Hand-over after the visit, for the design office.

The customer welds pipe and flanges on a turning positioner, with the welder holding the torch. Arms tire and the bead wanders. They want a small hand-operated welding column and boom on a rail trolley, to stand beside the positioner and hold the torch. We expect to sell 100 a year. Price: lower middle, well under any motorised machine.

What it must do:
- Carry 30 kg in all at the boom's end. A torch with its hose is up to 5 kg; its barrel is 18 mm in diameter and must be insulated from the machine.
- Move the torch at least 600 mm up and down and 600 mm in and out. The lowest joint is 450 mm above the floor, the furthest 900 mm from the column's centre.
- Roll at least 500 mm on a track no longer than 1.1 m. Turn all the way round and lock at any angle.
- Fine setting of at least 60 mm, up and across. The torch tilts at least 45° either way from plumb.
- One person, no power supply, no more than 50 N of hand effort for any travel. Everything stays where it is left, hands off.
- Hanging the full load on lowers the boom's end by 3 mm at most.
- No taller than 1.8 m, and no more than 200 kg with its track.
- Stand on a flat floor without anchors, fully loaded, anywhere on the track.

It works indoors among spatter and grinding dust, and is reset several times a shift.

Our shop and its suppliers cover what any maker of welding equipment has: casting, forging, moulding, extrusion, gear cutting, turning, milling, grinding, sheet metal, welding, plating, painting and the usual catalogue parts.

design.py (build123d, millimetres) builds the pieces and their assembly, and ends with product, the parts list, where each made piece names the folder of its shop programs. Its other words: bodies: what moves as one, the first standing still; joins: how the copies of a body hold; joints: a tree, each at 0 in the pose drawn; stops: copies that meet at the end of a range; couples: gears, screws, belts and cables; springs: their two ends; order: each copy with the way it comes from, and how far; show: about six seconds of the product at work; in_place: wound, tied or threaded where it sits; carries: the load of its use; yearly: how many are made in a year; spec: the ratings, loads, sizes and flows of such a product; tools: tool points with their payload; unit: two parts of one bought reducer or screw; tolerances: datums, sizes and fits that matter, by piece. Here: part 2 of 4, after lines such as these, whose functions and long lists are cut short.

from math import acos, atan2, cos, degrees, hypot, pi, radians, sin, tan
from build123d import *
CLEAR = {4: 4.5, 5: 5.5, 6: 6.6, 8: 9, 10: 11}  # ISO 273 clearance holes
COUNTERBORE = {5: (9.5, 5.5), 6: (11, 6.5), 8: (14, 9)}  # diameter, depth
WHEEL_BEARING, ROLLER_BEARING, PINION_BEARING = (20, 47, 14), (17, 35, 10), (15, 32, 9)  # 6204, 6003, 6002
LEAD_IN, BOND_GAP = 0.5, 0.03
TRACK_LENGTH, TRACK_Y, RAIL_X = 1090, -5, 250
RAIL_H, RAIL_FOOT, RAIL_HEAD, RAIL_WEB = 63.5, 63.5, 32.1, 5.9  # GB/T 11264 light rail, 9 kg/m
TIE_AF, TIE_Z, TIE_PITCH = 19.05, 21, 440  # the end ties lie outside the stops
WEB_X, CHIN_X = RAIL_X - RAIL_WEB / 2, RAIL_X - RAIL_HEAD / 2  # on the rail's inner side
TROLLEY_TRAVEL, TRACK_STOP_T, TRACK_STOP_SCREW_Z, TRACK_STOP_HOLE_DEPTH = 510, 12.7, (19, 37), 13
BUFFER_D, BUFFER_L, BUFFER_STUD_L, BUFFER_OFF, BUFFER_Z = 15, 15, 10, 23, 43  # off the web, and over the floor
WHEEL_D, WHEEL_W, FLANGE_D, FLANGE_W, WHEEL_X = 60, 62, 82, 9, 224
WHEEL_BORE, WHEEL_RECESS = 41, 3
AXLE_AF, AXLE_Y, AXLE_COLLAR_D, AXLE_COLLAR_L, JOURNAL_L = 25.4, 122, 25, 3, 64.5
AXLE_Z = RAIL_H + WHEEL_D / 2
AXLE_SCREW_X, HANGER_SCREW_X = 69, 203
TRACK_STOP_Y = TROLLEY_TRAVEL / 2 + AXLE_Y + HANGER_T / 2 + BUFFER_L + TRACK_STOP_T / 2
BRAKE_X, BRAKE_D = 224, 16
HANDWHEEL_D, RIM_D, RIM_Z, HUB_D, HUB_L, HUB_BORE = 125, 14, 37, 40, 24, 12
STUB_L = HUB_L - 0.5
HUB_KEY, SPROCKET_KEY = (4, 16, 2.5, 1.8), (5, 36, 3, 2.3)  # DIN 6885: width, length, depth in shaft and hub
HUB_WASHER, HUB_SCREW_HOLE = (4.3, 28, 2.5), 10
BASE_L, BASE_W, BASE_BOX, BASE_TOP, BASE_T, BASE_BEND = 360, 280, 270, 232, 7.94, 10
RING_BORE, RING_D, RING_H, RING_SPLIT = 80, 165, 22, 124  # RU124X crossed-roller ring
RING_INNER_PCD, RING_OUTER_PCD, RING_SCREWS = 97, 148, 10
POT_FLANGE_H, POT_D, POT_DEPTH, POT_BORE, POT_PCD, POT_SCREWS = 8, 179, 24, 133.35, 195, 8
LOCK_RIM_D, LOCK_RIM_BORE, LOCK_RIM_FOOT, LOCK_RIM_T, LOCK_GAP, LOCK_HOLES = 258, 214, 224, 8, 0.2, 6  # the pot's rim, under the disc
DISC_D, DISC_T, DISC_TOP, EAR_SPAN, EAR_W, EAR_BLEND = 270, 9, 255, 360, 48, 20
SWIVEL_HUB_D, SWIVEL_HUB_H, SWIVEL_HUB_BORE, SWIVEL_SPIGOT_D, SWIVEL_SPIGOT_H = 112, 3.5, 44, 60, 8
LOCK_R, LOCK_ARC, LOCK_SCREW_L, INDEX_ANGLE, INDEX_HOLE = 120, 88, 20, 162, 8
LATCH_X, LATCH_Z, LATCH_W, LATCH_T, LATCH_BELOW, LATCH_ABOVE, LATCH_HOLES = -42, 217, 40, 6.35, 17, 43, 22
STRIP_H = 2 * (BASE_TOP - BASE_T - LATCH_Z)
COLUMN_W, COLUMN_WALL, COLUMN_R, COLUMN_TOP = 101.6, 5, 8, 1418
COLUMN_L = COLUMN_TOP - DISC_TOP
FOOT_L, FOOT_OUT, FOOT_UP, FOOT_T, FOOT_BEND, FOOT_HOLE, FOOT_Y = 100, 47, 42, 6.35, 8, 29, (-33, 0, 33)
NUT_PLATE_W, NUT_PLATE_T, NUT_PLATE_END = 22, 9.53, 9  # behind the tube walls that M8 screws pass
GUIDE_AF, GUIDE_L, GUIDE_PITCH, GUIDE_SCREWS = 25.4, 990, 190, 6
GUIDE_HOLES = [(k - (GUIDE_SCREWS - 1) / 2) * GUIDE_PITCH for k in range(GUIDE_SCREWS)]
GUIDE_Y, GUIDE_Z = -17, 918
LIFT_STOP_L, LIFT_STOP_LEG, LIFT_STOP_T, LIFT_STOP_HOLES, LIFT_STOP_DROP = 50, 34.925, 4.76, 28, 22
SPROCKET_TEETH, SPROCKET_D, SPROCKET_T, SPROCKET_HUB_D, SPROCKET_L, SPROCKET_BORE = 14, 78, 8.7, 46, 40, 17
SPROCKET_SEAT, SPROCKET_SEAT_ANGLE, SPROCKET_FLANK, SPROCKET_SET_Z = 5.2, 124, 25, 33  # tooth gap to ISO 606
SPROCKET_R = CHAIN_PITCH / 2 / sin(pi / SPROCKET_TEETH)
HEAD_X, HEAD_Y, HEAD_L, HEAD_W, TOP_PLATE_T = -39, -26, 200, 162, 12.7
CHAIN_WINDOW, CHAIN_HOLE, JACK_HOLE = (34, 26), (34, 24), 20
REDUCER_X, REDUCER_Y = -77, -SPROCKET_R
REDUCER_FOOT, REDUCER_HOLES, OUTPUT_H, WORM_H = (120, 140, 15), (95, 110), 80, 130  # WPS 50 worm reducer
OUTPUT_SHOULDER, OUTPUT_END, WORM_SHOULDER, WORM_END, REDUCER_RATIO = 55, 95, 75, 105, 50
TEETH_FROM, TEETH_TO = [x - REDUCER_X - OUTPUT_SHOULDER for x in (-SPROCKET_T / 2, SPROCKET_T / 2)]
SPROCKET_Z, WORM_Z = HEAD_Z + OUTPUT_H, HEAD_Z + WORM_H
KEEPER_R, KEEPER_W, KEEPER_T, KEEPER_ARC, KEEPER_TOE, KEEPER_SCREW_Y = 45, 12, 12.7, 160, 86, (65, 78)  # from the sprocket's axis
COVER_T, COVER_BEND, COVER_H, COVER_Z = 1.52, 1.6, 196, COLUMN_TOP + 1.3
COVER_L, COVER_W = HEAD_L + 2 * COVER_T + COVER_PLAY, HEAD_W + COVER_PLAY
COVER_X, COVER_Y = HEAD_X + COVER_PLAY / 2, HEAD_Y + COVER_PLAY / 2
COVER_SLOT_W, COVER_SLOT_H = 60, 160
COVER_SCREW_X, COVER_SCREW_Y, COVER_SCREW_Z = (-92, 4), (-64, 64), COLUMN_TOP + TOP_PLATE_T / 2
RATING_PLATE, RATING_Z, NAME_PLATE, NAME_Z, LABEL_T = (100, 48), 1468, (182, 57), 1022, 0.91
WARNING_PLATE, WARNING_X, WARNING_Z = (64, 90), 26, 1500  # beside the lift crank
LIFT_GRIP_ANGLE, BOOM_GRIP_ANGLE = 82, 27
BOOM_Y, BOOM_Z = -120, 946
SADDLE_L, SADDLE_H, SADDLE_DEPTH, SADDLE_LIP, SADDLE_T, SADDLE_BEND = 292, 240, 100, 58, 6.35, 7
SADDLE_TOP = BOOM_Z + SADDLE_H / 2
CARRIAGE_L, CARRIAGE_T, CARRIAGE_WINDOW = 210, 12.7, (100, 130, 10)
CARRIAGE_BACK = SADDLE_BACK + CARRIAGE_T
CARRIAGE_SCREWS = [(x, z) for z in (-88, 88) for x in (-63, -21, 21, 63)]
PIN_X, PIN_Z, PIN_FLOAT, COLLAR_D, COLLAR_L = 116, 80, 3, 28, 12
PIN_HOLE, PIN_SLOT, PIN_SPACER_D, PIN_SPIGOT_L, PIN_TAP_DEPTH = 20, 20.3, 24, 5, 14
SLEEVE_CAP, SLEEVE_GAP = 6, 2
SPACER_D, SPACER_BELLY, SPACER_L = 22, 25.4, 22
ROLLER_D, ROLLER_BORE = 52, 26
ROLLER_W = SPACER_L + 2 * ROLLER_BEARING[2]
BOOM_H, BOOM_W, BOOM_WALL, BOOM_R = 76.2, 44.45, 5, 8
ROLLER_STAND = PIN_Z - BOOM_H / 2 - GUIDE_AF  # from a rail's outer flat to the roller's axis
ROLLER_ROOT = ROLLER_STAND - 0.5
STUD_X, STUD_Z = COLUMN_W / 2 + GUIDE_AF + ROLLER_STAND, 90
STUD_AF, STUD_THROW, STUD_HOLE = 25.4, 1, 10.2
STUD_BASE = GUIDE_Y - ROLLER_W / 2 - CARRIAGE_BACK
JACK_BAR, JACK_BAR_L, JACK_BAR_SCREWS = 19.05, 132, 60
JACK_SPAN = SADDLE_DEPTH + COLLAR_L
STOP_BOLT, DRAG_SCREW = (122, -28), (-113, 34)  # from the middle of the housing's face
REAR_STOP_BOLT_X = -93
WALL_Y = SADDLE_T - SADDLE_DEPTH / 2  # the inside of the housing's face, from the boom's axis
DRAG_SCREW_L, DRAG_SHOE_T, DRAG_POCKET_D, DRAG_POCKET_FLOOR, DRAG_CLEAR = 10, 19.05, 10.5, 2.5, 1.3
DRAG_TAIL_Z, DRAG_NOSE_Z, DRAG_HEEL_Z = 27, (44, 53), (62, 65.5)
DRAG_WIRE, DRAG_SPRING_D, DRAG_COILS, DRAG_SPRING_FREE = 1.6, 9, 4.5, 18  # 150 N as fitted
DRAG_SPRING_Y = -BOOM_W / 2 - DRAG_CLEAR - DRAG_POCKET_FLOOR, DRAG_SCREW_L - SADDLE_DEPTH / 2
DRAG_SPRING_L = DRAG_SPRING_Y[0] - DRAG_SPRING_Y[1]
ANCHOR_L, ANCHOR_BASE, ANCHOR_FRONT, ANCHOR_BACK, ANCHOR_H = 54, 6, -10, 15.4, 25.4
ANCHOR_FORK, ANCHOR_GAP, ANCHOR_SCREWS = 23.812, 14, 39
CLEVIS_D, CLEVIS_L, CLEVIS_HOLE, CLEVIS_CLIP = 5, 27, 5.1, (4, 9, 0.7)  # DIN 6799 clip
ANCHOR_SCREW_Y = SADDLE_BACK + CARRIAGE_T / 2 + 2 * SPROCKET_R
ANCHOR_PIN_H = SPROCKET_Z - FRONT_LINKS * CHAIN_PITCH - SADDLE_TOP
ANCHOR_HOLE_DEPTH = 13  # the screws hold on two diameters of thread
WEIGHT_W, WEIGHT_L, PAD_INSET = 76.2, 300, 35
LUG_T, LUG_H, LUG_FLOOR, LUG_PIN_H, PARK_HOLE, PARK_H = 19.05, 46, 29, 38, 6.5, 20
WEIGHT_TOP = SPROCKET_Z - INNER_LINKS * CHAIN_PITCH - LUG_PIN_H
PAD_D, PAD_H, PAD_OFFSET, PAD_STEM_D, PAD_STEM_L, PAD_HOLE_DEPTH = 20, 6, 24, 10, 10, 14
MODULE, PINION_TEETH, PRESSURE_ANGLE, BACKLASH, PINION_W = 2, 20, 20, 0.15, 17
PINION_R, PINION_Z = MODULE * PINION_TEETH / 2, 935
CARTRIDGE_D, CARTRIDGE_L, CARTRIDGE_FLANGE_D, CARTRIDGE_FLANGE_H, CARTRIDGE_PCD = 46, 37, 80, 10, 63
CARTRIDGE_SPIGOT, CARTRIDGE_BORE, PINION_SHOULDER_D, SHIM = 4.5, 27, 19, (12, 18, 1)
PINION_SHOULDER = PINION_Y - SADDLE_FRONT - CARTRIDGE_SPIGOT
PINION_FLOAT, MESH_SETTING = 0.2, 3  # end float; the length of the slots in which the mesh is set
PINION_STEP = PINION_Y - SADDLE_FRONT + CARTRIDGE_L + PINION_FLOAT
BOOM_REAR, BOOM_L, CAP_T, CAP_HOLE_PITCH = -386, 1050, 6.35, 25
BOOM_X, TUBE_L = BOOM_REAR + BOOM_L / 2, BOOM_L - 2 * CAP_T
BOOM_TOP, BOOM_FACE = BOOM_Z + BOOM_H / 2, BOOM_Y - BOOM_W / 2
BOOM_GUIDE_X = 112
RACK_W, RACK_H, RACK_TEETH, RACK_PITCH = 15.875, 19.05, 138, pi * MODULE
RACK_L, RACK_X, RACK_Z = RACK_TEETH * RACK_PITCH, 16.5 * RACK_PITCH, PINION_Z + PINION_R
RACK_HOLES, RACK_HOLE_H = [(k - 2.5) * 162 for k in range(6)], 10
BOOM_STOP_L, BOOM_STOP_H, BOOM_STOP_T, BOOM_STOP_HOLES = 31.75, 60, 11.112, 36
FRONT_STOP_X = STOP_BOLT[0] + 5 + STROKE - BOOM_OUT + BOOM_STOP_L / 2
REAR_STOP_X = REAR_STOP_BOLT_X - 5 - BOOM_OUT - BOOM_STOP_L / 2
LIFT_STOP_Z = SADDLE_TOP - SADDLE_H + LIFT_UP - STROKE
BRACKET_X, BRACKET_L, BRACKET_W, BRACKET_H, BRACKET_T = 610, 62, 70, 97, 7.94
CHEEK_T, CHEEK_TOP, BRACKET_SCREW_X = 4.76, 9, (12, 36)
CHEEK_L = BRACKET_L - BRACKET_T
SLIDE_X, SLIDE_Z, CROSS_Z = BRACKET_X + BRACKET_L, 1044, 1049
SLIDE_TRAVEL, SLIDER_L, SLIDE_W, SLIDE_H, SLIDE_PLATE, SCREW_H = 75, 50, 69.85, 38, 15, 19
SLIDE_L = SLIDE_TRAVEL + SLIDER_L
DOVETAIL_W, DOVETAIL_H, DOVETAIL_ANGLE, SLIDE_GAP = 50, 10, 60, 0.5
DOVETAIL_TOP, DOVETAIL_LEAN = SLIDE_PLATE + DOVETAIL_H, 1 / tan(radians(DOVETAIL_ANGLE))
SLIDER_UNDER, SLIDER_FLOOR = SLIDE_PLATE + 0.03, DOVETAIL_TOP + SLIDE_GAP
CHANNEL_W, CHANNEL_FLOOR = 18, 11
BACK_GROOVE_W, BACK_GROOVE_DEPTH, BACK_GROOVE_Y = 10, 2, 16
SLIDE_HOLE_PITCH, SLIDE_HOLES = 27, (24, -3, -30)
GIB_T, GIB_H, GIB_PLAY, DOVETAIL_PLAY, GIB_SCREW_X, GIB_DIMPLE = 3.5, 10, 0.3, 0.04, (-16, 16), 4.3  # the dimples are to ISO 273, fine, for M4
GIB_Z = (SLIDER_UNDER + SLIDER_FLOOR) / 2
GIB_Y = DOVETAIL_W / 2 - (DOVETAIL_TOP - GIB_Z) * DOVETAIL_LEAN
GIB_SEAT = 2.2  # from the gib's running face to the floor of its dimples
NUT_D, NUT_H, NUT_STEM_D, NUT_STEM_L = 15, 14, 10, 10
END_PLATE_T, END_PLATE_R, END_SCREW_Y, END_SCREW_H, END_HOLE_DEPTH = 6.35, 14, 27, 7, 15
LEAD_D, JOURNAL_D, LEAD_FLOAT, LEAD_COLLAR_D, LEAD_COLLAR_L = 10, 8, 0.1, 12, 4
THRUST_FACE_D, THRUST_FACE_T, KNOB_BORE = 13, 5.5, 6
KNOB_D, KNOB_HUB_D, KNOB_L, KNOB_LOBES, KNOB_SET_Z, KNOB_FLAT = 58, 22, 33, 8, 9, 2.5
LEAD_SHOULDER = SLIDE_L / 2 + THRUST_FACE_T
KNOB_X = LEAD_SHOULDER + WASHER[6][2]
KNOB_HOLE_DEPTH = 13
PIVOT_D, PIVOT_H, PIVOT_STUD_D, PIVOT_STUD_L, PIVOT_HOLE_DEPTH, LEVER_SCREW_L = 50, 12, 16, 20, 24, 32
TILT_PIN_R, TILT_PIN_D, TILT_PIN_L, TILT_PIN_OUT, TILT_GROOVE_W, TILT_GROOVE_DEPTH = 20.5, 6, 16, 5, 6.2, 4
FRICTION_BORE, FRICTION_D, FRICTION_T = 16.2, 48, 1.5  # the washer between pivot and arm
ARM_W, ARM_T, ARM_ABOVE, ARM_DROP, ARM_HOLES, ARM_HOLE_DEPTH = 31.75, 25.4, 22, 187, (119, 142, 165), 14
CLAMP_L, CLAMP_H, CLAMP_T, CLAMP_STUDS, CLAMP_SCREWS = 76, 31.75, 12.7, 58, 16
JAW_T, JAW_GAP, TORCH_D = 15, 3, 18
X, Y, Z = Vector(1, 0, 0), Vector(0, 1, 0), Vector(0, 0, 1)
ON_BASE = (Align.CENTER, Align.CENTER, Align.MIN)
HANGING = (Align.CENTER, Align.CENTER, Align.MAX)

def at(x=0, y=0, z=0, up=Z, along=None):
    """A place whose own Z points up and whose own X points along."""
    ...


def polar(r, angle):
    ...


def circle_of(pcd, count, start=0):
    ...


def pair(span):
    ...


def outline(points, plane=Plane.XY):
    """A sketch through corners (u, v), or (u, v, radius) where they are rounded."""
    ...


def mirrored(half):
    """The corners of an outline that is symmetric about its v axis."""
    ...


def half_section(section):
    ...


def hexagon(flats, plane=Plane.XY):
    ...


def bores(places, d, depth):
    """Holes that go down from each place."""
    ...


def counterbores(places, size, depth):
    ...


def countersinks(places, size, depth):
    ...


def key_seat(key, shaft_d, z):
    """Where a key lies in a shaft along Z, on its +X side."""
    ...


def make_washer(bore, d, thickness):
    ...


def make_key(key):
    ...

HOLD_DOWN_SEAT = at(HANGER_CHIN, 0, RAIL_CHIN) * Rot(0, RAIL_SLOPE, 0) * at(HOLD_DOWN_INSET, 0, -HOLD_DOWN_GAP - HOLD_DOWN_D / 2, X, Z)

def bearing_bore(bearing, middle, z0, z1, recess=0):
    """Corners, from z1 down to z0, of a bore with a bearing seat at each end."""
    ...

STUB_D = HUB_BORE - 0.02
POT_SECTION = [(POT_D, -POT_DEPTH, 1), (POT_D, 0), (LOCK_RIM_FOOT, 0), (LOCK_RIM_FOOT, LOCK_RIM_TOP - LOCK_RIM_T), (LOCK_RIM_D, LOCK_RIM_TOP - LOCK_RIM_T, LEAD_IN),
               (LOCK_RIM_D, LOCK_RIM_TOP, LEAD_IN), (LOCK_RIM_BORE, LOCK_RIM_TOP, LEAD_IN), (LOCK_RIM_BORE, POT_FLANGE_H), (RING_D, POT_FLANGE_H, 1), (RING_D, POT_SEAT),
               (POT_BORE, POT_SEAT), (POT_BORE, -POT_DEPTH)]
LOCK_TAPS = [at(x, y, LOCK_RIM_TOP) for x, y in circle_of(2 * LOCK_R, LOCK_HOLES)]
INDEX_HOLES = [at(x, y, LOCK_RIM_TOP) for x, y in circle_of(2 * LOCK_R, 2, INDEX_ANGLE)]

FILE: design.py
def make_bearing_pot():
    """Two screws stand in its rim and draw the slotted disc down on it. The tapped holes lie closer than a slot is long, so the column locks at any angle;
    a rod through the disc's index hole sets the boom square to the track."""
    with BuildPart() as pot:
        revolve(half_section(POT_SECTION), Axis.Z)
        with PolarLocations(RING_OUTER_PCD / 2, RING_SCREWS):
            Hole(5 / 2)
        add(countersinks([at(x, y, POT_FLANGE_H) for x, y in circle_of(POT_PCD, POT_SCREWS)], 6, POT_FLANGE_H), mode=Mode.SUBTRACT)
        add(bores(LOCK_TAPS, 8, LOCK_RIM_T), mode=Mode.SUBTRACT)
        add(bores(INDEX_HOLES, INDEX_HOLE, LOCK_RIM_T), mode=Mode.SUBTRACT)
    return pot.part


SWIVEL_HUB_SECTION = [(RING_BORE, -SWIVEL_SPIGOT_H, 1), (RING_BORE, 0), (SWIVEL_HUB_D, 0, LEAD_IN), (SWIVEL_HUB_D, SWIVEL_HUB_H, LEAD_IN), (SWIVEL_SPIGOT_D - 0.3, SWIVEL_HUB_H),
                      (SWIVEL_SPIGOT_D - 0.3, SWIVEL_HUB_H + SWIVEL_SPIGOT_H, 1), (SWIVEL_HUB_BORE, SWIVEL_HUB_H + SWIVEL_SPIGOT_H), (SWIVEL_HUB_BORE, -SWIVEL_SPIGOT_H)]


def make_swivel_hub():
    with BuildPart() as hub:
        revolve(half_section(SWIVEL_HUB_SECTION), Axis.Z)
        with PolarLocations(RING_INNER_PCD / 2, RING_SCREWS):
            Hole(CLEAR[5] / 2)
    return hub.part


FOOT_TAPS = [(x, y) for x in pair(COLUMN_W + 2 * FOOT_HOLE) for y in FOOT_Y]


def make_swivel_disc():
    """Both faces are ground flat: it runs just clear of the pot's rim."""
    with BuildPart() as disc:
        with BuildSketch() as plan:
            Circle(DISC_D / 2)
            RectangleRounded(EAR_SPAN, EAR_W, EAR_BLEND)
            fillet([v for v in plan.vertices() if abs(hypot(v.X, v.Y) - DISC_D / 2) < 0.01], EAR_BLEND)
            Circle(SWIVEL_SPIGOT_D / 2, mode=Mode.SUBTRACT)
            for start in (0, 180):
                with BuildLine(mode=Mode.PRIVATE) as path:
                    CenterArc((0, 0), LOCK_R, start, LOCK_ARC)
                SlotArc(path.wire(), CLEAR[8], mode=Mode.SUBTRACT)
        extrude(amount=DISC_T)
        with Locations(polar(LOCK_R, INDEX_ANGLE)):
            Hole(INDEX_HOLE / 2)
        with Locations(*FOOT_TAPS):
            Hole(8 / 2)
        add(countersinks([at(x, y, DISC_T) for x, y in circle_of(RING_INNER_PCD, RING_SCREWS)], 5, DISC_T), mode=Mode.SUBTRACT)
    return disc.part


def make_swivel_stop():
    with BuildPart() as stop:
        extrude(outline(mirrored([(LATCH_W / 2, -LATCH_BELOW, 3), (LATCH_W / 2, LATCH_ABOVE, 3)])), LATCH_T, dir=Z)
        with GridLocations(LATCH_HOLES, 0, 2, 1):
            Hole(CLEAR[6] / 2)
    return stop.part


def make_nut_strip():
    with BuildPart() as strip:
        with BuildSketch():
            RectangleRounded(LATCH_W, STRIP_H, 2)
        extrude(amount=LATCH_T)
        with GridLocations(LATCH_HOLES, 0, 2, 1):
            Hole(6 / 2)
    return strip.part


# ================================================================ column and lift head
def tube_section(width, height, wall, radius, plane=Plane.XY):
    with BuildSketch(plane) as sketch:
        RectangleRounded(width, height, radius)
        RectangleRounded(width - 2 * wall, height - 2 * wall, radius - wall, mode=Mode.SUBTRACT)
    return sketch.sketch


def nut_plate(holes):
    with BuildPart() as plate:
        with BuildSketch():
            with Locations(((holes[0] + holes[-1]) / 2, 0)):
                RectangleRounded(holes[-1] - holes[0] + 2 * NUT_PLATE_END, NUT_PLATE_W, 2)
        extrude(amount=NUT_PLATE_T)
        with Locations(*[(x, 0) for x in holes]):
            Hole(8 / 2)
    return plate.part


COLUMN_TAPS = [at(side * COLUMN_W / 2, GUIDE_Y, GUIDE_Z + z - DISC_TOP, side * X) for side in (-1, 1) for z in GUIDE_HOLES]
COLUMN_TAPS += [at(x, -COLUMN_W / 2, LIFT_STOP_Z - LIFT_STOP_DROP - DISC_TOP, -Y) for x in pair(LIFT_STOP_HOLES)]
COLUMN_FOOT_HOLES = [at(side * COLUMN_W / 2, y, FOOT_HOLE, side * X) for side in (-1, 1) for y in FOOT_Y]


def make_column():
    with BuildPart() as column:
        extrude(tube_section(COLUMN_W, COLUMN_W, COLUMN_WALL, COLUMN_R), COLUMN_L)
        add(bores(COLUMN_TAPS, 5, COLUMN_WALL), mode=Mode.SUBTRACT)
        add(bores(COLUMN_FOOT_HOLES, CLEAR[8], COLUMN_WALL), mode=Mode.SUBTRACT)
    return column.part


def make_foot_nut_plate():
    return nut_plate(FOOT_Y)


REDUCER_BOLTS = [(REDUCER_X + x, REDUCER_Y + y) for x in pair(REDUCER_HOLES[0]) for y in pair(REDUCER_HOLES[1])]
COVER_TAPS = [at(COVER_X + x, HEAD_Y - HEAD_W / 2, TOP_PLATE_T / 2, -Y) for x in COVER_SCREW_X]
COVER_TAPS += [at(HEAD_X - HEAD_L / 2, COVER_Y + y, TOP_PLATE_T / 2, -X) for y in COVER_SCREW_Y]
COVER_TAP_DEPTH = 7.5
KEEPER_TAPS = [(0, REDUCER_Y + y) for y in KEEPER_SCREW_Y]


def make_top_plate():
    with BuildPart() as plate:
        with BuildSketch():
            with Locations((HEAD_X, HEAD_Y)):
                RectangleRounded(HEAD_L, HEAD_W, 3)
            RectangleRounded(*CHAIN_HOLE, 3, mode=Mode.SUBTRACT)
            with Locations((0, -2 * SPROCKET_R)):
                RectangleRounded(*CHAIN_WINDOW, 3, mode=Mode.SUBTRACT)
            with Locations((-PIN_X, BOOM_Y + JACK_SPAN / 2)):
                Circle(JACK_HOLE / 2, mode=Mode.SUBTRACT)
        extrude(amount=TOP_PLATE_T)
        with Locations(*REDUCER_BOLTS):
            Hole(10 / 2)
        with Locations(*KEEPER_TAPS):
            Hole(6 / 2)
        add(bores(COVER_TAPS, 4, COVER_TAP_DEPTH), mode=Mode.SUBTRACT)
    return plate.part


FOOT_DOWN_HOLES = [at(FOOT_HOLE, y, FOOT_T) for y in FOOT_Y]
FOOT_SIDE_HOLES = [at(FOOT_T, y, FOOT_HOLE, X) for y in FOOT_Y]


def make_foot_angle():
    with BuildPart() as angle:
        extrude(outline([(0, 0, FOOT_BEND + FOOT_T), (FOOT_OUT, 0), (FOOT_OUT, FOOT_T), (FOOT_T, FOOT_T, FOOT_BEND), (FOOT_T, FOOT_UP), (0, FOOT_UP)], Plane.XZ), FOOT_L / 2, both=True)
        add(bores(FOOT_DOWN_HOLES + FOOT_SIDE_HOLES, CLEAR[8], FOOT_T), mode=Mode.SUBTRACT)
    return angle.part


def make_guide_rail():
    with BuildPart() as rail:
        extrude(hexagon(GUIDE_AF, Plane.YZ), GUIDE_L / 2, both=True)
        add(counterbores([at(x, 0, GUIDE_AF / 2) for x in GUIDE_HOLES], 5, GUIDE_AF), mode=Mode.SUBTRACT)
    return rail.part


LIFT_STOP_SEATS = [at(x, LIFT_STOP_DROP, LIFT_STOP_T) for x in pair(LIFT_STOP_HOLES)]


def make_lift_stop():
    leg, wall = LIFT_STOP_LEG, LIFT_STOP_T
    with BuildPart() as stop:
        extrude(outline([(0, 0), (leg, 0), (leg, wall), (wall, wall), (wall, leg), (0, leg)], Plane.YZ), LIFT_STOP_L / 2, both=True)
        add(bores(LIFT_STOP_SEATS, CLEAR[5], wall), mode=Mode.SUBTRACT)
    return stop.part


def sprocket_teeth():
    """Each flank leaves its roller's seat on a tangent; a gap lies on +X."""
    step, tip, roller = 360 / SPROCKET_TEETH, SPROCKET_D / 2, Vector(SPROCKET_R, 0)
    outward = Vector(polar(1, 180 - SPROCKET_SEAT_ANGLE / 2))
    seat, flank = roller + outward * SPROCKET_SEAT, roller + outward * (SPROCKET_SEAT + SPROCKET_FLANK)
    seat_angle = degrees(atan2(seat.Y, seat.X))
    tip_angle = degrees(atan2(flank.Y, flank.X) - acos((flank.length ** 2 + tip ** 2 - SPROCKET_FLANK ** 2) / (2 * flank.length * tip)))
    with BuildSketch() as teeth:
        with BuildLine():
            for gap in (step * k for k in range(SPROCKET_TEETH)):
                ThreePointArc(polar(seat.length, gap - seat_angle), polar(SPROCKET_R - SPROCKET_SEAT, gap), polar(seat.length, gap + seat_angle))
                for side in (-1, 1):
                    RadiusArc(polar(seat.length, gap + side * seat_angle), polar(tip, gap + side * tip_angle), -side * SPROCKET_FLANK)
                CenterArc((0, 0), tip, gap + tip_angle, step - 2 * tip_angle)
        make_face()
    return teeth.sketch


SPROCKET_SECTION = [(SPROCKET_HUB_D, 0, 1), (SPROCKET_HUB_D, TEETH_FROM), (SPROCKET_D, TEETH_FROM, 1.5), (SPROCKET_D, TEETH_TO, 1.5), (SPROCKET_HUB_D, TEETH_TO),
                    (SPROCKET_HUB_D, SPROCKET_L, 1), (SPROCKET_BORE, SPROCKET_L, LEAD_IN), (SPROCKET_BORE, 0, LEAD_IN)]


def make_sprocket():
    with BuildPart() as sprocket:
        extrude(sprocket_teeth(), SPROCKET_L)
        revolve(half_section(SPROCKET_SECTION), Axis.Z, mode=Mode.INTERSECT)
        Box(SPROCKET_BORE / 2 + SPROCKET_KEY[3], SPROCKET_KEY[0], SPROCKET_L, align=(Align.MIN, Align.CENTER, Align.MIN), mode=Mode.SUBTRACT)
        add(bores([at(0, SPROCKET_HUB_D / 2, SPROCKET_SET_Z, Y)], 6, SPROCKET_HUB_D / 2), mode=Mode.SUBTRACT)
    return sprocket.part


KEEPER_SEATS = [at(y, KEEPER_W - OUTPUT_H, KEEPER_T / 2, Y) for y in KEEPER_SCREW_Y]


def keeper_outline():
    with BuildSketch() as sketch:
        Circle(KEEPER_R + KEEPER_W)
        Circle(KEEPER_R, mode=Mode.SUBTRACT)
        add(outline([(0, 0), *[polar(2 * KEEPER_R, KEEPER_ARC * k / 4) for k in range(5)]]), mode=Mode.INTERSECT)
        add(outline([(KEEPER_R, 0), (KEEPER_R, -OUTPUT_H), (KEEPER_TOE, -OUTPUT_H), (KEEPER_TOE, KEEPER_W - OUTPUT_H, 2), (KEEPER_R + KEEPER_W, KEEPER_W - OUTPUT_H, 2), (KEEPER_R + KEEPER_W, 0)]))
    return sketch.sketch


def make_chain_keeper():
    """It arches over the sprocket (the origin) too close for a slack chain to climb a tooth; Y is up."""
    with BuildPart() as keeper:
        extrude(keeper_outline(), KEEPER_T, dir=Z)
        add(bores(KEEPER_SEATS, CLEAR[6], KEEPER_W), mode=Mode.SUBTRACT)
    return keeper.part


def make_cover_hood():
    side, ceiling = COVER_L / 2, COVER_H - COVER_T
    with BuildPart() as hood:  # top and left side; the right side is welded in, since the brake cannot fold so deep a U
        extrude(outline([(-side, COVER_H), (side, COVER_H, COVER_BEND + COVER_T), (side, 0), (side - COVER_T, 0), (side - COVER_T, ceiling, COVER_BEND), (-side, ceiling)], Plane.XZ),
                COVER_W / 2, both=True)
        add(bores([at(side, y, COVER_SCREW_Z - COVER_Z, X) for y in COVER_SCREW_Y], CLEAR[4], COVER_T), mode=Mode.SUBTRACT)
    return hood.part


def make_cover_side():
    with BuildPart() as panel:
        Box(COVER_W, COVER_H - COVER_T, COVER_T, align=(Align.CENTER, Align.MIN, Align.MIN))
    return panel.part


def make_cover_back():
    side = COVER_L / 2
    with BuildPart() as panel:
        extrude(outline([(-side, 0), (side, 0), (side, COVER_H), (-side, COVER_H, COVER_BEND + COVER_T)]), COVER_T, dir=Z)
    return panel.part


def make_cover_front():
    with BuildPart() as panel:
        add(make_cover_back())
        with BuildSketch():
            with Locations((REDUCER_X - COVER_X, 0)):
                RectangleRounded(COVER_SLOT_W, 2 * COVER_SLOT_H, 20)
        extrude(amount=COVER_T, mode=Mode.SUBTRACT)
        with Locations(*[(x, COVER_SCREW_Z - COVER_Z) for x in COVER_SCREW_X]):
            Hole(CLEAR[4] / 2)
    return panel.part


def label(size):
    with BuildPart() as plate:
        with BuildSketch():
            RectangleRounded(*size, 2)
        extrude(amount=LABEL_T)
    return plate.part


def make_rating_plate():
    return label(RATING_PLATE)


def make_name_plate():
    return label(NAME_PLATE)


def make_warning_plate():
    """It tells the user to crank the boom in before rolling the trolley."""
    return label(WARNING_PLATE)


ANCHOR_SEATS = [(x, ANCHOR_SCREW_Y) for x in pair(ANCHOR_SCREWS)]


def make_chain_anchor():
    """A clevis for the chain's last inner link; the chain's line passes through the origin."""
    half = [(ANCHOR_L / 2, 0), (ANCHOR_L / 2, ANCHOR_BASE), (ANCHOR_FORK / 2, ANCHOR_BASE), (ANCHOR_FORK / 2, ANCHOR_H), (ANCHOR_GAP / 2, ANCHOR_H), (ANCHOR_GAP / 2, ANCHOR_BASE)]
    with BuildPart() as anchor:
        extrude(outline(mirrored(half), Plane.XZ.offset(-ANCHOR_FRONT)), ANCHOR_BACK - ANCHOR_FRONT, dir=Y)
        with Locations((0, -ANCHOR_FRONT, ANCHOR_BASE)):
            Box(ANCHOR_L, ANCHOR_BACK, ANCHOR_H, align=(Align.CENTER, Align.MIN, Align.MIN), mode=Mode.SUBTRACT)
        add(countersinks([at(x, y, ANCHOR_BASE) for x, y in ANCHOR_SEATS], 5, ANCHOR_BASE), mode=Mode.SUBTRACT)
        with Locations(at(z=ANCHOR_PIN_H, up=X)):
            Hole(CLEVIS_HOLE / 2)
    return anchor.part


def make_weight_lug():
    """Cranked on past the saddle's lower stop, with the keeper off, it rises through the top plate; a rod in the lower hole parks it there while the chain is changed."""
    with BuildPart() as lug:
        extrude(outline(mirrored([(ANCHOR_FORK / 2, 0), (ANCHOR_FORK / 2, LUG_H), (ANCHOR_GAP / 2, LUG_H), (ANCHOR_GAP / 2, LUG_FLOOR)]), Plane.XZ), LUG_T / 2, both=True)
        with Locations(at(z=LUG_PIN_H, up=X)):
            Hole(CLEVIS_HOLE / 2)
        with Locations(at(z=PARK_H, up=Y)):
            Hole(PARK_HOLE / 2)
    return lug.part


# The pads run beside the tube's weld seam, and the two sets are offset opposite ways so that the weight cannot turn
PAD_SEATS = [at(*(way * WEIGHT_W / 2 + Z.cross(way) * offset - Z * drop), way) for way in (X, Y, -X, -Y) for drop, offset in ((PAD_INSET, PAD_OFFSET), (WEIGHT_L - PAD_INSET, -PAD_OFFSET))]


def make_counterweight():
    with BuildPart() as weight:
        Box(WEIGHT_W, WEIGHT_W, WEIGHT_L, align=HANGING)
        add(bores(PAD_SEATS, PAD_STEM_D, PAD_HOLE_DEPTH), mode=Mode.SUBTRACT)
    return weight.part


PAD_SECTION = [(0, -PAD_STEM_L), (PAD_STEM_D + 0.08, -PAD_STEM_L, 1), (PAD_STEM_D + 0.08, 0), (PAD_D, 0), (PAD_D, PAD_H, 1.5), (0, PAD_H)]


def make_weight_pad():
    with BuildPart() as pad:
        revolve(half_section(PAD_SECTION), Axis.Z)
    return pad.part


# ================================================================ saddle
STUD_TAPS = [(side * STUD_X, level * (STUD_Z + STUD_THROW)) for side in (-1, 1) for level in (-1, 1)]


def make_carriage_plate():
    """Seen from the boom's side; Z = 0 faces the column."""
    with BuildPart() as plate:
        with BuildSketch():
            RectangleRounded(CARRIAGE_L, SADDLE_H, 5)
            RectangleRounded(*CARRIAGE_WINDOW, mode=Mode.SUBTRACT)
        extrude(amount=CARRIAGE_T)
        with Locations(*STUD_TAPS):
            Hole(10 / 2)
        with Locations((REAR_STOP_BOLT_X, 0)):
            Hole(CLEAR[10] / 2)
        add(countersinks([at(x, z, 0, -Z) for x, z in CARRIAGE_SCREWS], 6, CARRIAGE_T), mode=Mode.SUBTRACT)
        add(bores([at(x, SADDLE_H / 2, CARRIAGE_T / 2, Y) for x in pair(ANCHOR_SCREWS)], 5, ANCHOR_HOLE_DEPTH), mode=Mode.SUBTRACT)
    return plate.part


CARTRIDGE_SCREWS = circle_of(CARTRIDGE_PCD, 3, 60)
HOUSING_TAPS = [at(x, -SADDLE_DEPTH / 2, PINION_Z - BOOM_Z + z, -Y) for x, z in CARTRIDGE_SCREWS] + [at(x, SADDLE_DEPTH / 2, z, Y) for x, z in CARRIAGE_SCREWS]
HOUSING_TAPS += [at(side * PIN_X, y, SADDLE_H / 2) for side in (-1, 1) for y in pair(JACK_BAR_SCREWS)]
DRAG_TAP = at(DRAG_SCREW[0], -SADDLE_DEPTH / 2, DRAG_SCREW[1], -Y)


def make_saddle_housing():
    """A lipped channel round the boom's axis, open toward the column."""
    y, z, t, outer = SADDLE_DEPTH / 2, SADDLE_H / 2, SADDLE_T, SADDLE_BEND + SADDLE_T
    half = [(z, -y, outer), (z, y, outer), (z - SADDLE_LIP, y), (z - SADDLE_LIP, y - t), (z - t, y - t, SADDLE_BEND), (z - t, t - y, SADDLE_BEND)]
    with BuildPart() as housing:
        extrude(outline(mirrored(half), Plane.ZY), SADDLE_L / 2, both=True)
        with BuildSketch(Plane.XZ):
            with Locations((-PIN_X, -PIN_Z), (PIN_X, -PIN_Z)):
                Circle(PIN_HOLE / 2)
            with Locations((-PIN_X, PIN_Z), (PIN_X, PIN_Z)):
                SlotCenterToCenter(PIN_FLOAT, PIN_SLOT, rotation=90)
        extrude(amount=y, both=True, mode=Mode.SUBTRACT)
        with BuildSketch(Plane.XZ.offset(y)):
            with Locations((0, PINION_Z - BOOM_Z)):
                SlotCenterToCenter(MESH_SETTING, CARTRIDGE_D + 0.3, rotation=90)
            with Locations(STOP_BOLT):
                Circle(CLEAR[10] / 2)
        extrude(amount=-t, mode=Mode.SUBTRACT)
        add(bores([DRAG_TAP], 10, t), mode=Mode.SUBTRACT)
        add(bores(HOUSING_TAPS, 6, t), mode=Mode.SUBTRACT)
    return housing.part


DRAG_POCKET = at(WALL_Y + DRAG_CLEAR, DRAG_SCREW[1], DRAG_SHOE_T / 2, -X)
DRAG_POCKET_DEPTH = DRAG_SPRING_Y[0] - WALL_Y - DRAG_CLEAR


def drag_shoe_outline():
    back, front, corner = WALL_Y + DRAG_CLEAR, -BOOM_W / 2 - DRAG_CLEAR, (BOOM_H + GUIDE_AF) / 2
    notch = [((abs(z - corner) - GUIDE_AF) * tan(radians(30)), z) for z in (DRAG_NOSE_Z[0], corner, DRAG_NOSE_Z[1])]
    return outline([(back, DRAG_TAIL_Z, 1), (front, DRAG_TAIL_Z, 1), (front, BOOM_H / 2 + 2, 3), *notch, (front, DRAG_NOSE_Z[1], 3), (back + 8, DRAG_HEEL_Z[1], 2),
                    (WALL_Y, DRAG_HEEL_Z[1], 1), (WALL_Y, DRAG_HEEL_Z[0]), (back, DRAG_HEEL_Z[0] - 2)])


def make_drag_shoe():
    """A lever: its heel bears on the housing, a spring on its tail, and its notch with 340 N on the upper rail's free corner, for about 80 N of drag.
    The boom's axis is Z, and Y is up."""
    with BuildPart() as shoe:
        extrude(drag_shoe_outline(), DRAG_SHOE_T, dir=Z)
        add(bores([DRAG_POCKET], DRAG_POCKET_D, DRAG_POCKET_DEPTH), mode=Mode.SUBTRACT)
    return shoe.part


def make_drag_spring():
    return make_washer(DRAG_SPRING_D - 2 * DRAG_WIRE, DRAG_SPRING_D, DRAG_SPRING_L)


def groove_half_width(r):
    """The V groove lies on two faces of the hexagon rail."""
    return (GUIDE_AF / 2 + r - ROLLER_STAND) * tan(radians(30))


ROLLER_SECTION = [(ROLLER_D, -ROLLER_W / 2, 1), (ROLLER_D, ROLLER_W / 2, 1), *bearing_bore(ROLLER_BEARING, ROLLER_BORE, -ROLLER_W / 2, ROLLER_W / 2)]


def make_v_roller():
    mouth, root = groove_half_width(ROLLER_D / 2), groove_half_width(ROLLER_ROOT)
    with BuildPart() as roller:
        revolve(half_section(ROLLER_SECTION), Axis.Z)
        revolve(half_section([(ROLLER_D, -mouth), (ROLLER_D, mouth), (2 * ROLLER_ROOT, root), (2 * ROLLER_ROOT, -root)]), Axis.Z, mode=Mode.SUBTRACT)
    return roller.part


PIN_BORE, PIN_PILOT_D, SPACER_TAPER = ROLLER_BEARING[0] + 0.05, PIN_HOLE - 0.05, (SPACER_BELLY - SPACER_D) / 2
SPACER_SECTION = [(SPACER_BELLY, 0, SPACER_TAPER), (SPACER_BELLY, SPACER_L, SPACER_TAPER), (PIN_BORE, SPACER_L, 0.8), (PIN_BORE, 0, 0.8)]


def make_roller_spacer():
    """Its belly keeps it in line in the roller's bore until the pin is in."""
    with BuildPart() as spacer:
        revolve(half_section(SPACER_SECTION), Axis.Z)
    return spacer.part


STUD_END = STUD_BASE + ROLLER_W - 0.5
STUD_JOURNAL = [(SPACER_D, STUD_BASE - 2), (SPACER_D, STUD_BASE), (ROLLER_BEARING[0], STUD_BASE), (ROLLER_BEARING[0], STUD_END, LEAD_IN), (0, STUD_END)]


def make_eccentric_stud():
    """Turned about its screw by a spanner, it brings a column roller up to its rail."""
    with BuildPart() as stud:
        extrude(hexagon(STUD_AF), STUD_BASE - 2)
        revolve(half_section([(0, STUD_BASE - 2), *STUD_JOURNAL]), Axis.Z)
        with Locations((STUD_THROW, 0)):
            Hole(STUD_HOLE / 2)
    return stud.part


# A boom roller's pin runs along Z from the housing's face. Its bolt draws sleeve, bearings and spacer against that one wall; the sleeve slides in the other.
# The upper pins' bolts are slackened while the jack screws set them.
ROLLER_FROM, ROLLER_TO = (SADDLE_DEPTH - ROLLER_W) / 2, (SADDLE_DEPTH + ROLLER_W) / 2
SLEEVE_END = SADDLE_DEPTH + COLLAR_L
PIN_END, CROSS_HOLE = SLEEVE_END - SLEEVE_CAP - SLEEVE_GAP, 5.2

PIN_SECTION = [(0, -COLLAR_L), (ROLLER_BEARING[0], -COLLAR_L, LEAD_IN), (ROLLER_BEARING[0], PIN_END, 1), (0, PIN_END)]
PIN_SPACER_SECTION = [(PIN_PILOT_D, SADDLE_T - PIN_SPIGOT_L, LEAD_IN), (PIN_PILOT_D, SADDLE_T), (PIN_SPACER_D, SADDLE_T), (PIN_SPACER_D, ROLLER_FROM, 1), (PIN_BORE, ROLLER_FROM, 0.3),
                      (PIN_BORE, SADDLE_T - PIN_SPIGOT_L, LEAD_IN)]
SLEEVE_SECTION = [(PIN_PILOT_D, ROLLER_TO, 0.3), (PIN_PILOT_D, SLEEVE_END, LEAD_IN), (CLEAR[6], SLEEVE_END), (CLEAR[6], SLEEVE_END - SLEEVE_CAP), (PIN_BORE, SLEEVE_END - SLEEVE_CAP),
                  (PIN_BORE, ROLLER_TO, 0.3)]


def make_roller_pin():
    with BuildPart() as pin:
        revolve(half_section(PIN_SECTION), Axis.Z)
        with Locations(at(0, 0, -COLLAR_L / 2, X)):
            Hole(CROSS_HOLE / 2)
        add(bores([at(z=PIN_END)], 6, PIN_TAP_DEPTH), mode=Mode.SUBTRACT)
    return pin.part


def make_pin_spacer():
    with BuildPart() as spacer:
        revolve(half_section(PIN_SPACER_SECTION), Axis.Z)
    return spacer.part


def make_pin_sleeve():
    with BuildPart() as sleeve:
        revolve(half_section(SLEEVE_SECTION), Axis.Z)
    return sleeve.part


COLLAR_CAP, COLLAR_BORE = 3, ROLLER_BEARING[0] + 0.1
COLLAR_SECTION = [(COLLAR_D, 0, LEAD_IN), (COLLAR_D, COLLAR_L + COLLAR_CAP, 1), (0, COLLAR_L + COLLAR_CAP), (0, COLLAR_L + 0.5), (COLLAR_BORE, COLLAR_L + 0.5), (COLLAR_BORE, 0, LEAD_IN)]


def make_pin_collar():
    with BuildPart() as collar:
        revolve(half_section(COLLAR_SECTION), Axis.Z)
        with Locations(at(0, 0, COLLAR_L / 2, X)):
            Hole(CROSS_HOLE / 2)
    return collar.part


def make_jack_bar():
    with BuildPart() as bar:
        Box(JACK_BAR_L, JACK_BAR, JACK_BAR, align=HANGING)
        with GridLocations(JACK_SPAN, 0, 2, 1):
            Hole(8 / 2)
        add(counterbores([at(x) for x in pair(JACK_BAR_SCREWS)], 6, JACK_BAR), mode=Mode.SUBTRACT)
    return bar.part


CARTRIDGE_SECTION = [(CARTRIDGE_D, -CARTRIDGE_SPIGOT, LEAD_IN), (CARTRIDGE_D, 0), (CARTRIDGE_FLANGE_D, 0, LEAD_IN), (CARTRIDGE_FLANGE_D, CARTRIDGE_FLANGE_H, 1), (CARTRIDGE_D, CARTRIDGE_FLANGE_H),
                     (CARTRIDGE_D, CARTRIDGE_L, 1), *bearing_bore(PINION_BEARING, CARTRIDGE_BORE, -CARTRIDGE_SPIGOT, CARTRIDGE_L)]


def mesh_slots(width, z):
    with BuildSketch(Plane.XY.offset(z)) as slots:
        with Locations(*CARTRIDGE_SCREWS):
            SlotCenterToCenter(MESH_SETTING, width, rotation=90)
    return slots.sketch


def make_pinion_housing():
    """It slides up to the rack on its slots, and is clamped where the mesh is right."""
    with BuildPart() as housing:
        revolve(half_section(CARTRIDGE_SECTION), Axis.Z)
        extrude(mesh_slots(CLEAR[6], 0), CARTRIDGE_FLANGE_H, mode=Mode.SUBTRACT)
        extrude(mesh_slots(COUNTERBORE[6][0], CARTRIDGE_FLANGE_H), -COUNTERBORE[6][1], mode=Mode.SUBTRACT)
    return housing.part


def pinion_teeth():
    """Involute teeth, with a gap on +X."""
    base, root, tip = PINION_R * cos(radians(PRESSURE_ANGLE)), PINION_R - 1.25 * MODULE, PINION_R + MODULE

    def involute(r):
        return tan(acos(base / r)) - acos(base / r)

    def half_tooth(r):
        return degrees((RACK_PITCH / 2 - BACKLASH) / 2 / PINION_R + involute(PINION_R) - involute(r))

    radii, step = [base + (tip - base) * k / 5 for k in range(6)], 360 / PINION_TEETH
    with BuildSketch() as teeth:
        with BuildLine():
            for middle in (step * (k + 0.5) for k in range(PINION_TEETH)):
                for side in (-1, 1):
                    Line(polar(root, middle + side * half_tooth(base)), polar(base, middle + side * half_tooth(base)))
                    Spline(*[polar(r, middle + side * half_tooth(r)) for r in radii])
                CenterArc((0, 0), tip, middle - half_tooth(tip), 2 * half_tooth(tip))
                CenterArc((0, 0), root, middle + half_tooth(base), step - 2 * half_tooth(base))
        make_face()
    return teeth.sketch


PINION_END = PINION_STEP + SHIM[2] + STUB_L
PINION_SHANK = [(PINION_SHOULDER_D, PINION_W), (PINION_SHOULDER_D, PINION_SHOULDER), (PINION_BEARING[0], PINION_SHOULDER), (PINION_BEARING[0], PINION_STEP, LEAD_IN),
                (STUB_D, PINION_STEP), (STUB_D, PINION_END, LEAD_IN), (0, PINION_END)]


def make_pinion_shaft():
    with BuildPart() as shaft:
        extrude(pinion_teeth(), PINION_W, dir=Z)
        revolve(half_section([(0, PINION_W), *PINION_SHANK]), Axis.Z)
        add(key_seat(HUB_KEY, HUB_BORE, PINION_STEP + SHIM[2] + HUB_L / 2) * make_key(HUB_KEY), mode=Mode.SUBTRACT)
        add(bores([at(z=PINION_END)], 4, HUB_SCREW_HOLE), mode=Mode.SUBTRACT)
    return shaft.part


# ================================================================ boom
BOOM_TAPS = [at(RACK_X + x - BOOM_X, -BOOM_W / 2, RACK_Z + RACK_HOLE_H - BOOM_Z, -Y) for x in RACK_HOLES]
BOOM_TAPS += [at(BOOM_GUIDE_X + x - BOOM_X, 0, side * BOOM_H / 2, side * Z) for side in (-1, 1) for x in GUIDE_HOLES]
BOOM_TAPS += [at(x - BOOM_X, side * BOOM_W / 2, z, side * Y) for x, side in ((FRONT_STOP_X, -1), (REAR_STOP_X, 1)) for z in pair(BOOM_STOP_HOLES)]
BOOM_BRACKET_HOLES = [at(BRACKET_X + x - BOOM_X, 0, BOOM_H / 2) for x in BRACKET_SCREW_X]


def make_boom_tube():
    with BuildPart() as tube:
        extrude(tube_section(BOOM_W, BOOM_H, BOOM_WALL, BOOM_R, Plane.YZ), TUBE_L / 2, both=True)
        add(bores(BOOM_TAPS, 5, BOOM_WALL), mode=Mode.SUBTRACT)
        add(bores(BOOM_BRACKET_HOLES, CLEAR[8], BOOM_WALL), mode=Mode.SUBTRACT)
    return tube.part


def make_boom_nut_plate():
    return nut_plate(BRACKET_SCREW_X)


def make_boom_cap():
    """Three M6 holes take a wire feeder or another head."""
    with BuildPart() as cap:
        with BuildSketch():
            RectangleRounded(BOOM_W, BOOM_H, BOOM_R)
        extrude(amount=CAP_T)
        with GridLocations(0, CAP_HOLE_PITCH, 1, 3):
            Hole(6 / 2)
    return cap.part


def make_rack():
    """The pitch line is the X axis, and the teeth point to -Y."""
    lean, gap = tan(radians(PRESSURE_ANGLE)), RACK_PITCH / 4 + BACKLASH / 2
    space = outline(mirrored([(gap + MODULE * lean, -MODULE), (gap - 1.25 * MODULE * lean, 1.25 * MODULE)]))
    with BuildPart() as rack:
        with BuildSketch():
            with Locations((0, RACK_H / 2 - MODULE)):
                Rectangle(RACK_L, RACK_H)
            with GridLocations(RACK_PITCH, 0, RACK_TEETH, 1):
                add(space, mode=Mode.SUBTRACT)
        extrude(amount=RACK_W)
        add(counterbores([at(x, RACK_HOLE_H, RACK_W) for x in RACK_HOLES], 5, RACK_W), mode=Mode.SUBTRACT)
    return rack.part


def make_boom_stop():
    with BuildPart() as stop:
        Box(BOOM_STOP_H, BOOM_STOP_L, BOOM_STOP_T, align=HANGING)
        add(counterbores([at(x) for x in pair(BOOM_STOP_HOLES)], 5, BOOM_STOP_T), mode=Mode.SUBTRACT)
    return stop.part


def make_bracket_foot():
    with BuildPart() as foot:
        Box(CHEEK_L, BRACKET_W - 2 * CHEEK_T, BRACKET_T, align=(Align.MIN, Align.CENTER, Align.MIN))
        with Locations(*[(x, 0) for x in BRACKET_SCREW_X]):
            Hole(CLEAR[8] / 2)
    return foot.part


def make_bracket_upright():
    with BuildPart() as upright:
        Box(BRACKET_H, BRACKET_W, BRACKET_T, align=(Align.MIN, Align.CENTER, Align.MIN))
        with Locations(*[(SLIDE_Z + x - BOOM_TOP, 0) for x in SLIDE_HOLES]):
            Hole(CLEAR[6] / 2)
    return upright.part


def make_bracket_cheek():
    with BuildPart() as cheek:
        extrude(outline([(0, 0), (CHEEK_L, 0), (CHEEK_L, BRACKET_H), (CHEEK_L - CHEEK_TOP, BRACKET_H), (0, 2 * BRACKET_T)]), CHEEK_T, dir=Z)
    return cheek.part


# ================================================================ torch head: a slide runs along its X, with Z = 0 at its back
def dovetail_y(z):
    return DOVETAIL_W / 2 - (DOVETAIL_TOP - z) * DOVETAIL_LEAN


END_TAPS = [at(end * SLIDE_L / 2, side * END_SCREW_Y, END_SCREW_H, end * X) for end in (-1, 1) for side in (-1, 1)]


def make_slide_base():
    half = [(SLIDE_W / 2, 0), (SLIDE_W / 2, SLIDE_PLATE), (dovetail_y(SLIDE_PLATE), SLIDE_PLATE), (DOVETAIL_W / 2, DOVETAIL_TOP), (CHANNEL_W / 2, DOVETAIL_TOP), (CHANNEL_W / 2, CHANNEL_FLOOR)]
    with BuildPart() as base:
        extrude(outline(mirrored(half), Plane.YZ), SLIDE_L / 2, both=True)
        with GridLocations(0, 2 * BACK_GROOVE_Y, 1, 2):
            Box(SLIDE_L, BACK_GROOVE_W, BACK_GROOVE_DEPTH, align=ON_BASE, mode=Mode.SUBTRACT)
        with Locations(*[(x, 0) for x in SLIDE_HOLES]):
            Hole(6 / 2)
        add(bores(END_TAPS, 5, END_HOLE_DEPTH), mode=Mode.SUBTRACT)
    return base.part


GIB_TAPS = [at(x, SLIDE_W / 2, GIB_Z, Y) for x in GIB_SCREW_X]


def make_slide_carriage():
    room = GIB_T + GIB_PLAY
    way = [(dovetail_y(SLIDER_UNDER) + room, SLIDER_UNDER), (dovetail_y(SLIDER_FLOOR) + room, SLIDER_FLOOR),
           (-dovetail_y(SLIDER_FLOOR) - DOVETAIL_PLAY, SLIDER_FLOOR), (-dovetail_y(SLIDER_UNDER) - DOVETAIL_PLAY, SLIDER_UNDER)]
    with BuildPart() as carriage:
        with Locations((0, 0, SLIDER_UNDER)):
            Box(SLIDER_L, SLIDE_W, SLIDE_H - SLIDER_UNDER, align=ON_BASE)
        extrude(outline(way, Plane.YZ), SLIDER_L / 2, both=True, mode=Mode.SUBTRACT)
        Hole(NUT_STEM_D / 2)
        add(counterbores([at(0, y, SLIDER_FLOOR, -Z) for y in pair(SLIDE_HOLE_PITCH)], 6, SLIDE_H), mode=Mode.SUBTRACT)
        add(bores(GIB_TAPS, 4, SLIDE_W / 2 - GIB_Y), mode=Mode.SUBTRACT)
    return carriage.part


GIB_SECTION = [(y + z * DOVETAIL_LEAN, z) for y, z in ((0, -GIB_H / 2), (GIB_T, -GIB_H / 2), (GIB_T, GIB_H / 2), (0, GIB_H / 2))]


def make_gib():
    with BuildPart() as gib:
        extrude(outline(GIB_SECTION, Plane.YZ), SLIDER_L / 2 - 1, both=True)
        add(bores([at(x, GIB_SEAT + GIB_T, 0, Y) for x in GIB_SCREW_X], GIB_DIMPLE, GIB_T), mode=Mode.SUBTRACT)
    return gib.part


NUT_SECTION = [(0, -NUT_H), (NUT_D, -NUT_H, LEAD_IN), (NUT_D, 0), (NUT_STEM_D - BOND_GAP, 0), (NUT_STEM_D - BOND_GAP, NUT_STEM_L, LEAD_IN), (0, NUT_STEM_L)]


def make_slide_nut():
    with BuildPart() as nut:
        revolve(half_section(NUT_SECTION), Axis.Z)
        with Locations(at(0, 0, SCREW_H - SLIDER_FLOOR, X)):
            Hole(LEAD_D / 2)
    return nut.part


LEAD_HALF, LEAD_TAIL, LEAD_END, LEAD_JOURNAL = SLIDE_L / 2 - LEAD_FLOAT, -SLIDE_L / 2 - END_PLATE_T, KNOB_X + KNOB_L - 1, JOURNAL_D - 0.05
LEAD_FROM, LEAD_TO = 1 - SLIDE_L / 2, LEAD_HALF - LEAD_COLLAR_L
LEAD_SECTION = [(0, LEAD_TAIL), (LEAD_JOURNAL, LEAD_TAIL, LEAD_IN), (LEAD_JOURNAL, LEAD_FROM), (LEAD_D, LEAD_FROM, 0.8), (LEAD_D, LEAD_TO), (LEAD_COLLAR_D, LEAD_TO),
                (LEAD_COLLAR_D, LEAD_HALF, 0.3), (LEAD_JOURNAL, LEAD_HALF), (LEAD_JOURNAL, LEAD_SHOULDER), (KNOB_BORE - 0.05, LEAD_SHOULDER),
                (KNOB_BORE - 0.05, LEAD_END, 0.3), (0, LEAD_END)]


def make_slide_screw():
    """Its collar and a washer take the thrust on the two faces of one end plate; the knob clamps the washer on a shoulder, so the end float is a turned size."""
    with BuildPart() as screw:
        revolve(half_section(LEAD_SECTION), Axis.Z)
        with Locations((KNOB_FLAT, 0, KNOB_X + KNOB_SET_Z)):
            Box(JOURNAL_D, JOURNAL_D, JOURNAL_D, align=(Align.MIN, Align.CENTER, Align.CENTER), mode=Mode.SUBTRACT)
        add(bores([at(z=LEAD_END)], 4, KNOB_HOLE_DEPTH), mode=Mode.SUBTRACT)
    return screw.part


def make_slide_end_plate():
    with BuildPart() as plate:
        extrude(outline(mirrored([(SLIDE_W / 2, 0, 1), (SLIDE_W / 2, SLIDE_H - 1, END_PLATE_R)])), END_PLATE_T, dir=Z)
        with Locations((0, SCREW_H, END_PLATE_T)):
            CounterBoreHole(JOURNAL_D / 2, THRUST_FACE_D / 2, END_PLATE_T - THRUST_FACE_T)
        with Locations((-END_SCREW_Y, END_SCREW_H), (END_SCREW_Y, END_SCREW_H)):
            Hole(CLEAR[5] / 2)
    return plate.part


PIVOT_END = PIVOT_H + PIVOT_STUD_L
PIVOT_SECTION = [(0, 0), (PIVOT_D, 0, LEAD_IN), (PIVOT_D, PIVOT_H, 1), (PIVOT_STUD_D - 0.05, PIVOT_H), (PIVOT_STUD_D - 0.05, PIVOT_END, 1), (0, PIVOT_END)]


def make_tilt_pivot():
    with BuildPart() as pivot:
        revolve(half_section(PIVOT_SECTION), Axis.Z)
        with GridLocations(0, SLIDE_HOLE_PITCH, 1, 2):
            Hole(6 / 2)
        add(bores([at(z=PIVOT_END)], 8, PIVOT_HOLE_DEPTH), mode=Mode.SUBTRACT)
        with BuildSketch(Plane.XY.offset(PIVOT_H)):  # the arm's stop pin runs half a turn in this groove
            with BuildLine(mode=Mode.PRIVATE) as path:
                CenterArc((0, 0), TILT_PIN_R, 0, 180)
            SlotArc(path.wire(), TILT_GROOVE_W)
        extrude(amount=-TILT_GROOVE_DEPTH, mode=Mode.SUBTRACT)
    return pivot.part


def make_friction_washer():
    """The clamp lever squeezes it between arm and pivot. The stop pin stands in its notch, so it turns with the arm."""
    with BuildPart() as washer:
        with BuildSketch():
            Circle(FRICTION_D / 2)
            Circle(FRICTION_BORE / 2, mode=Mode.SUBTRACT)
            SlotCenterPoint((FRICTION_D / 2, 0), (TILT_PIN_R, 0), TILT_GROOVE_W, mode=Mode.SUBTRACT)
        extrude(amount=FRICTION_T)
    return washer.part


ARM_CLAMP_TAPS = [at(ARM_DROP, -ARM_T / 2, z, -Y) for z in pair(CLAMP_SCREWS)]


def make_drop_arm():
    """X runs down the arm from its pivot. Three M5 holes take a wire guide or a hose clip."""
    with BuildPart() as arm:
        with Locations((-ARM_ABOVE, 0)):
            Box(ARM_ABOVE + ARM_DROP + CLAMP_H / 2, ARM_T, ARM_W, align=(Align.MIN, Align.CENTER, Align.CENTER))
        Hole(PIVOT_STUD_D / 2)
        with Locations((0, 0, -ARM_W / 2)):
            Cone(PIVOT_STUD_D / 2 + LEAD_IN, PIVOT_STUD_D / 2, LEAD_IN, align=ON_BASE, mode=Mode.SUBTRACT)
        add(bores([at(x, 0, -ARM_W / 2, -Z) for x in ARM_HOLES], 5, ARM_HOLE_DEPTH), mode=Mode.SUBTRACT)
        add(bores([at(TILT_PIN_R, 0, ARM_W / 2)], TILT_PIN_D + BOND_GAP, ARM_W), mode=Mode.SUBTRACT)
        add(bores(ARM_CLAMP_TAPS, 6, ARM_T), mode=Mode.SUBTRACT)
    return arm.part


def make_clamp_plate():
    with BuildPart() as plate:
        Box(CLAMP_L, CLAMP_H, CLAMP_T, align=HANGING)
        with GridLocations(CLAMP_STUDS, 0, 2, 1):
            Hole(6 / 2)
        add(counterbores([at(x) for x in pair(CLAMP_SCREWS)], 6, CLAMP_T), mode=Mode.SUBTRACT)
    return plate.part


def make_torch_jaw():
    """The torch's axis is Z; the jaw lies on its +Y side."""
    with BuildPart() as jaw:
        extrude(outline(mirrored([(CLAMP_L / 2, JAW_GAP / 2, 1), (CLAMP_L / 2, JAW_GAP / 2 + JAW_T, 2)])), CLAMP_H / 2, both=True)
        Hole(TORCH_D / 2)
        add(bores([at(x, JAW_GAP / 2 + JAW_T, 0, Y) for x in pair(CLAMP_STUDS)], CLEAR[6], JAW_T), mode=Mode.SUBTRACT)
    return jaw.part


# ================================================================ places
SIDES = (Rot(0, 0, 180), Rot(0, 0, 0))  # left, right; or front, rear
TIES = [at(0, TRACK_Y + k * TIE_PITCH, TIE_Z) for k in (-1, 0, 1)]
RAILS = [at(0, TRACK_Y) * side * at(RAIL_X) for side in SIDES]
TIE_ENDS = [tie * at(side * (RAIL_X + RAIL_WEB / 2), up=side * X) for side in (-1, 1) for tie in TIES]
TRACK_STOPS = [at(0, TRACK_Y + y) * side * at(WEB_X) for side in SIDES for y in (-TRACK_STOP_Y, TRACK_STOP_Y)]
BUFFERS = [at(side * (WEB_X - BUFFER_OFF), TRACK_Y + end * (TRACK_STOP_Y - TRACK_STOP_T / 2), BUFFER_Z, -end * Y) for side in (-1, 1) for end in (-1, 1)]
HANGERS = [at(0, y) * side * at(HANGER_SCREW_X) for side in SIDES for y in (-AXLE_Y, AXLE_Y)]
HOLD_DOWNS = [hanger * HOLD_DOWN_SEAT for hanger in HANGERS]
WHEELS = [at(side * WHEEL_X, y, AXLE_Z, side * X) for side in (-1, 1) for y in (-AXLE_Y, AXLE_Y)]
WHEEL_BEARINGS = [wheel * at(z=z) for wheel in WHEELS for z in (0, WHEEL_W - WHEEL_RECESS - WHEEL_BEARING[2])]
BRAKES = [side * at(BRAKE_X) for side in SIDES]
LOCKS = [side * at(LOCK_R, 0, DISC_TOP) for side in SIDES]
LATCH = at(LATCH_X, -BASE_W / 2, LATCH_Z, -Y)
FEET = [side * at(COLUMN_W / 2, 0, DISC_TOP) for side in SIDES]
GUIDES = [at(side * (COLUMN_W + GUIDE_AF) / 2, GUIDE_Y, GUIDE_Z, side * X, Z) for side in (-1, 1)]
GUIDES += [at(BOOM_GUIDE_X, BOOM_Y, BOOM_Z + side * (BOOM_H + GUIDE_AF) / 2, side * Z) for side in (-1, 1)]
LIFT_STOP = at(0, -COLUMN_W / 2, LIFT_STOP_Z, -Y, -X)
WORM = at(REDUCER_X, REDUCER_Y, WORM_Z, -Y) * Rot(0, 0, LIFT_GRIP_ANGLE)
SPROCKET = at(REDUCER_X + OUTPUT_SHOULDER, REDUCER_Y, SPROCKET_Z, X)
KEEPER = at(-KEEPER_T / 2, REDUCER_Y, SPROCKET_Z, X)
ANCHOR, WEIGHT = at(0, -2 * SPROCKET_R, SADDLE_TOP), at(z=WEIGHT_TOP)
CLEVIS_PINS = [fork * at(ANCHOR_FORK / 2, 0, height, X) for fork, height in ((ANCHOR, ANCHOR_PIN_H), (WEIGHT, LUG_PIN_H))]
STUDS = [at(side * STUD_X, CARRIAGE_BACK, BOOM_Z + level * STUD_Z, Y, level * Z) for side in (-1, 1) for level in (-1, 1)]
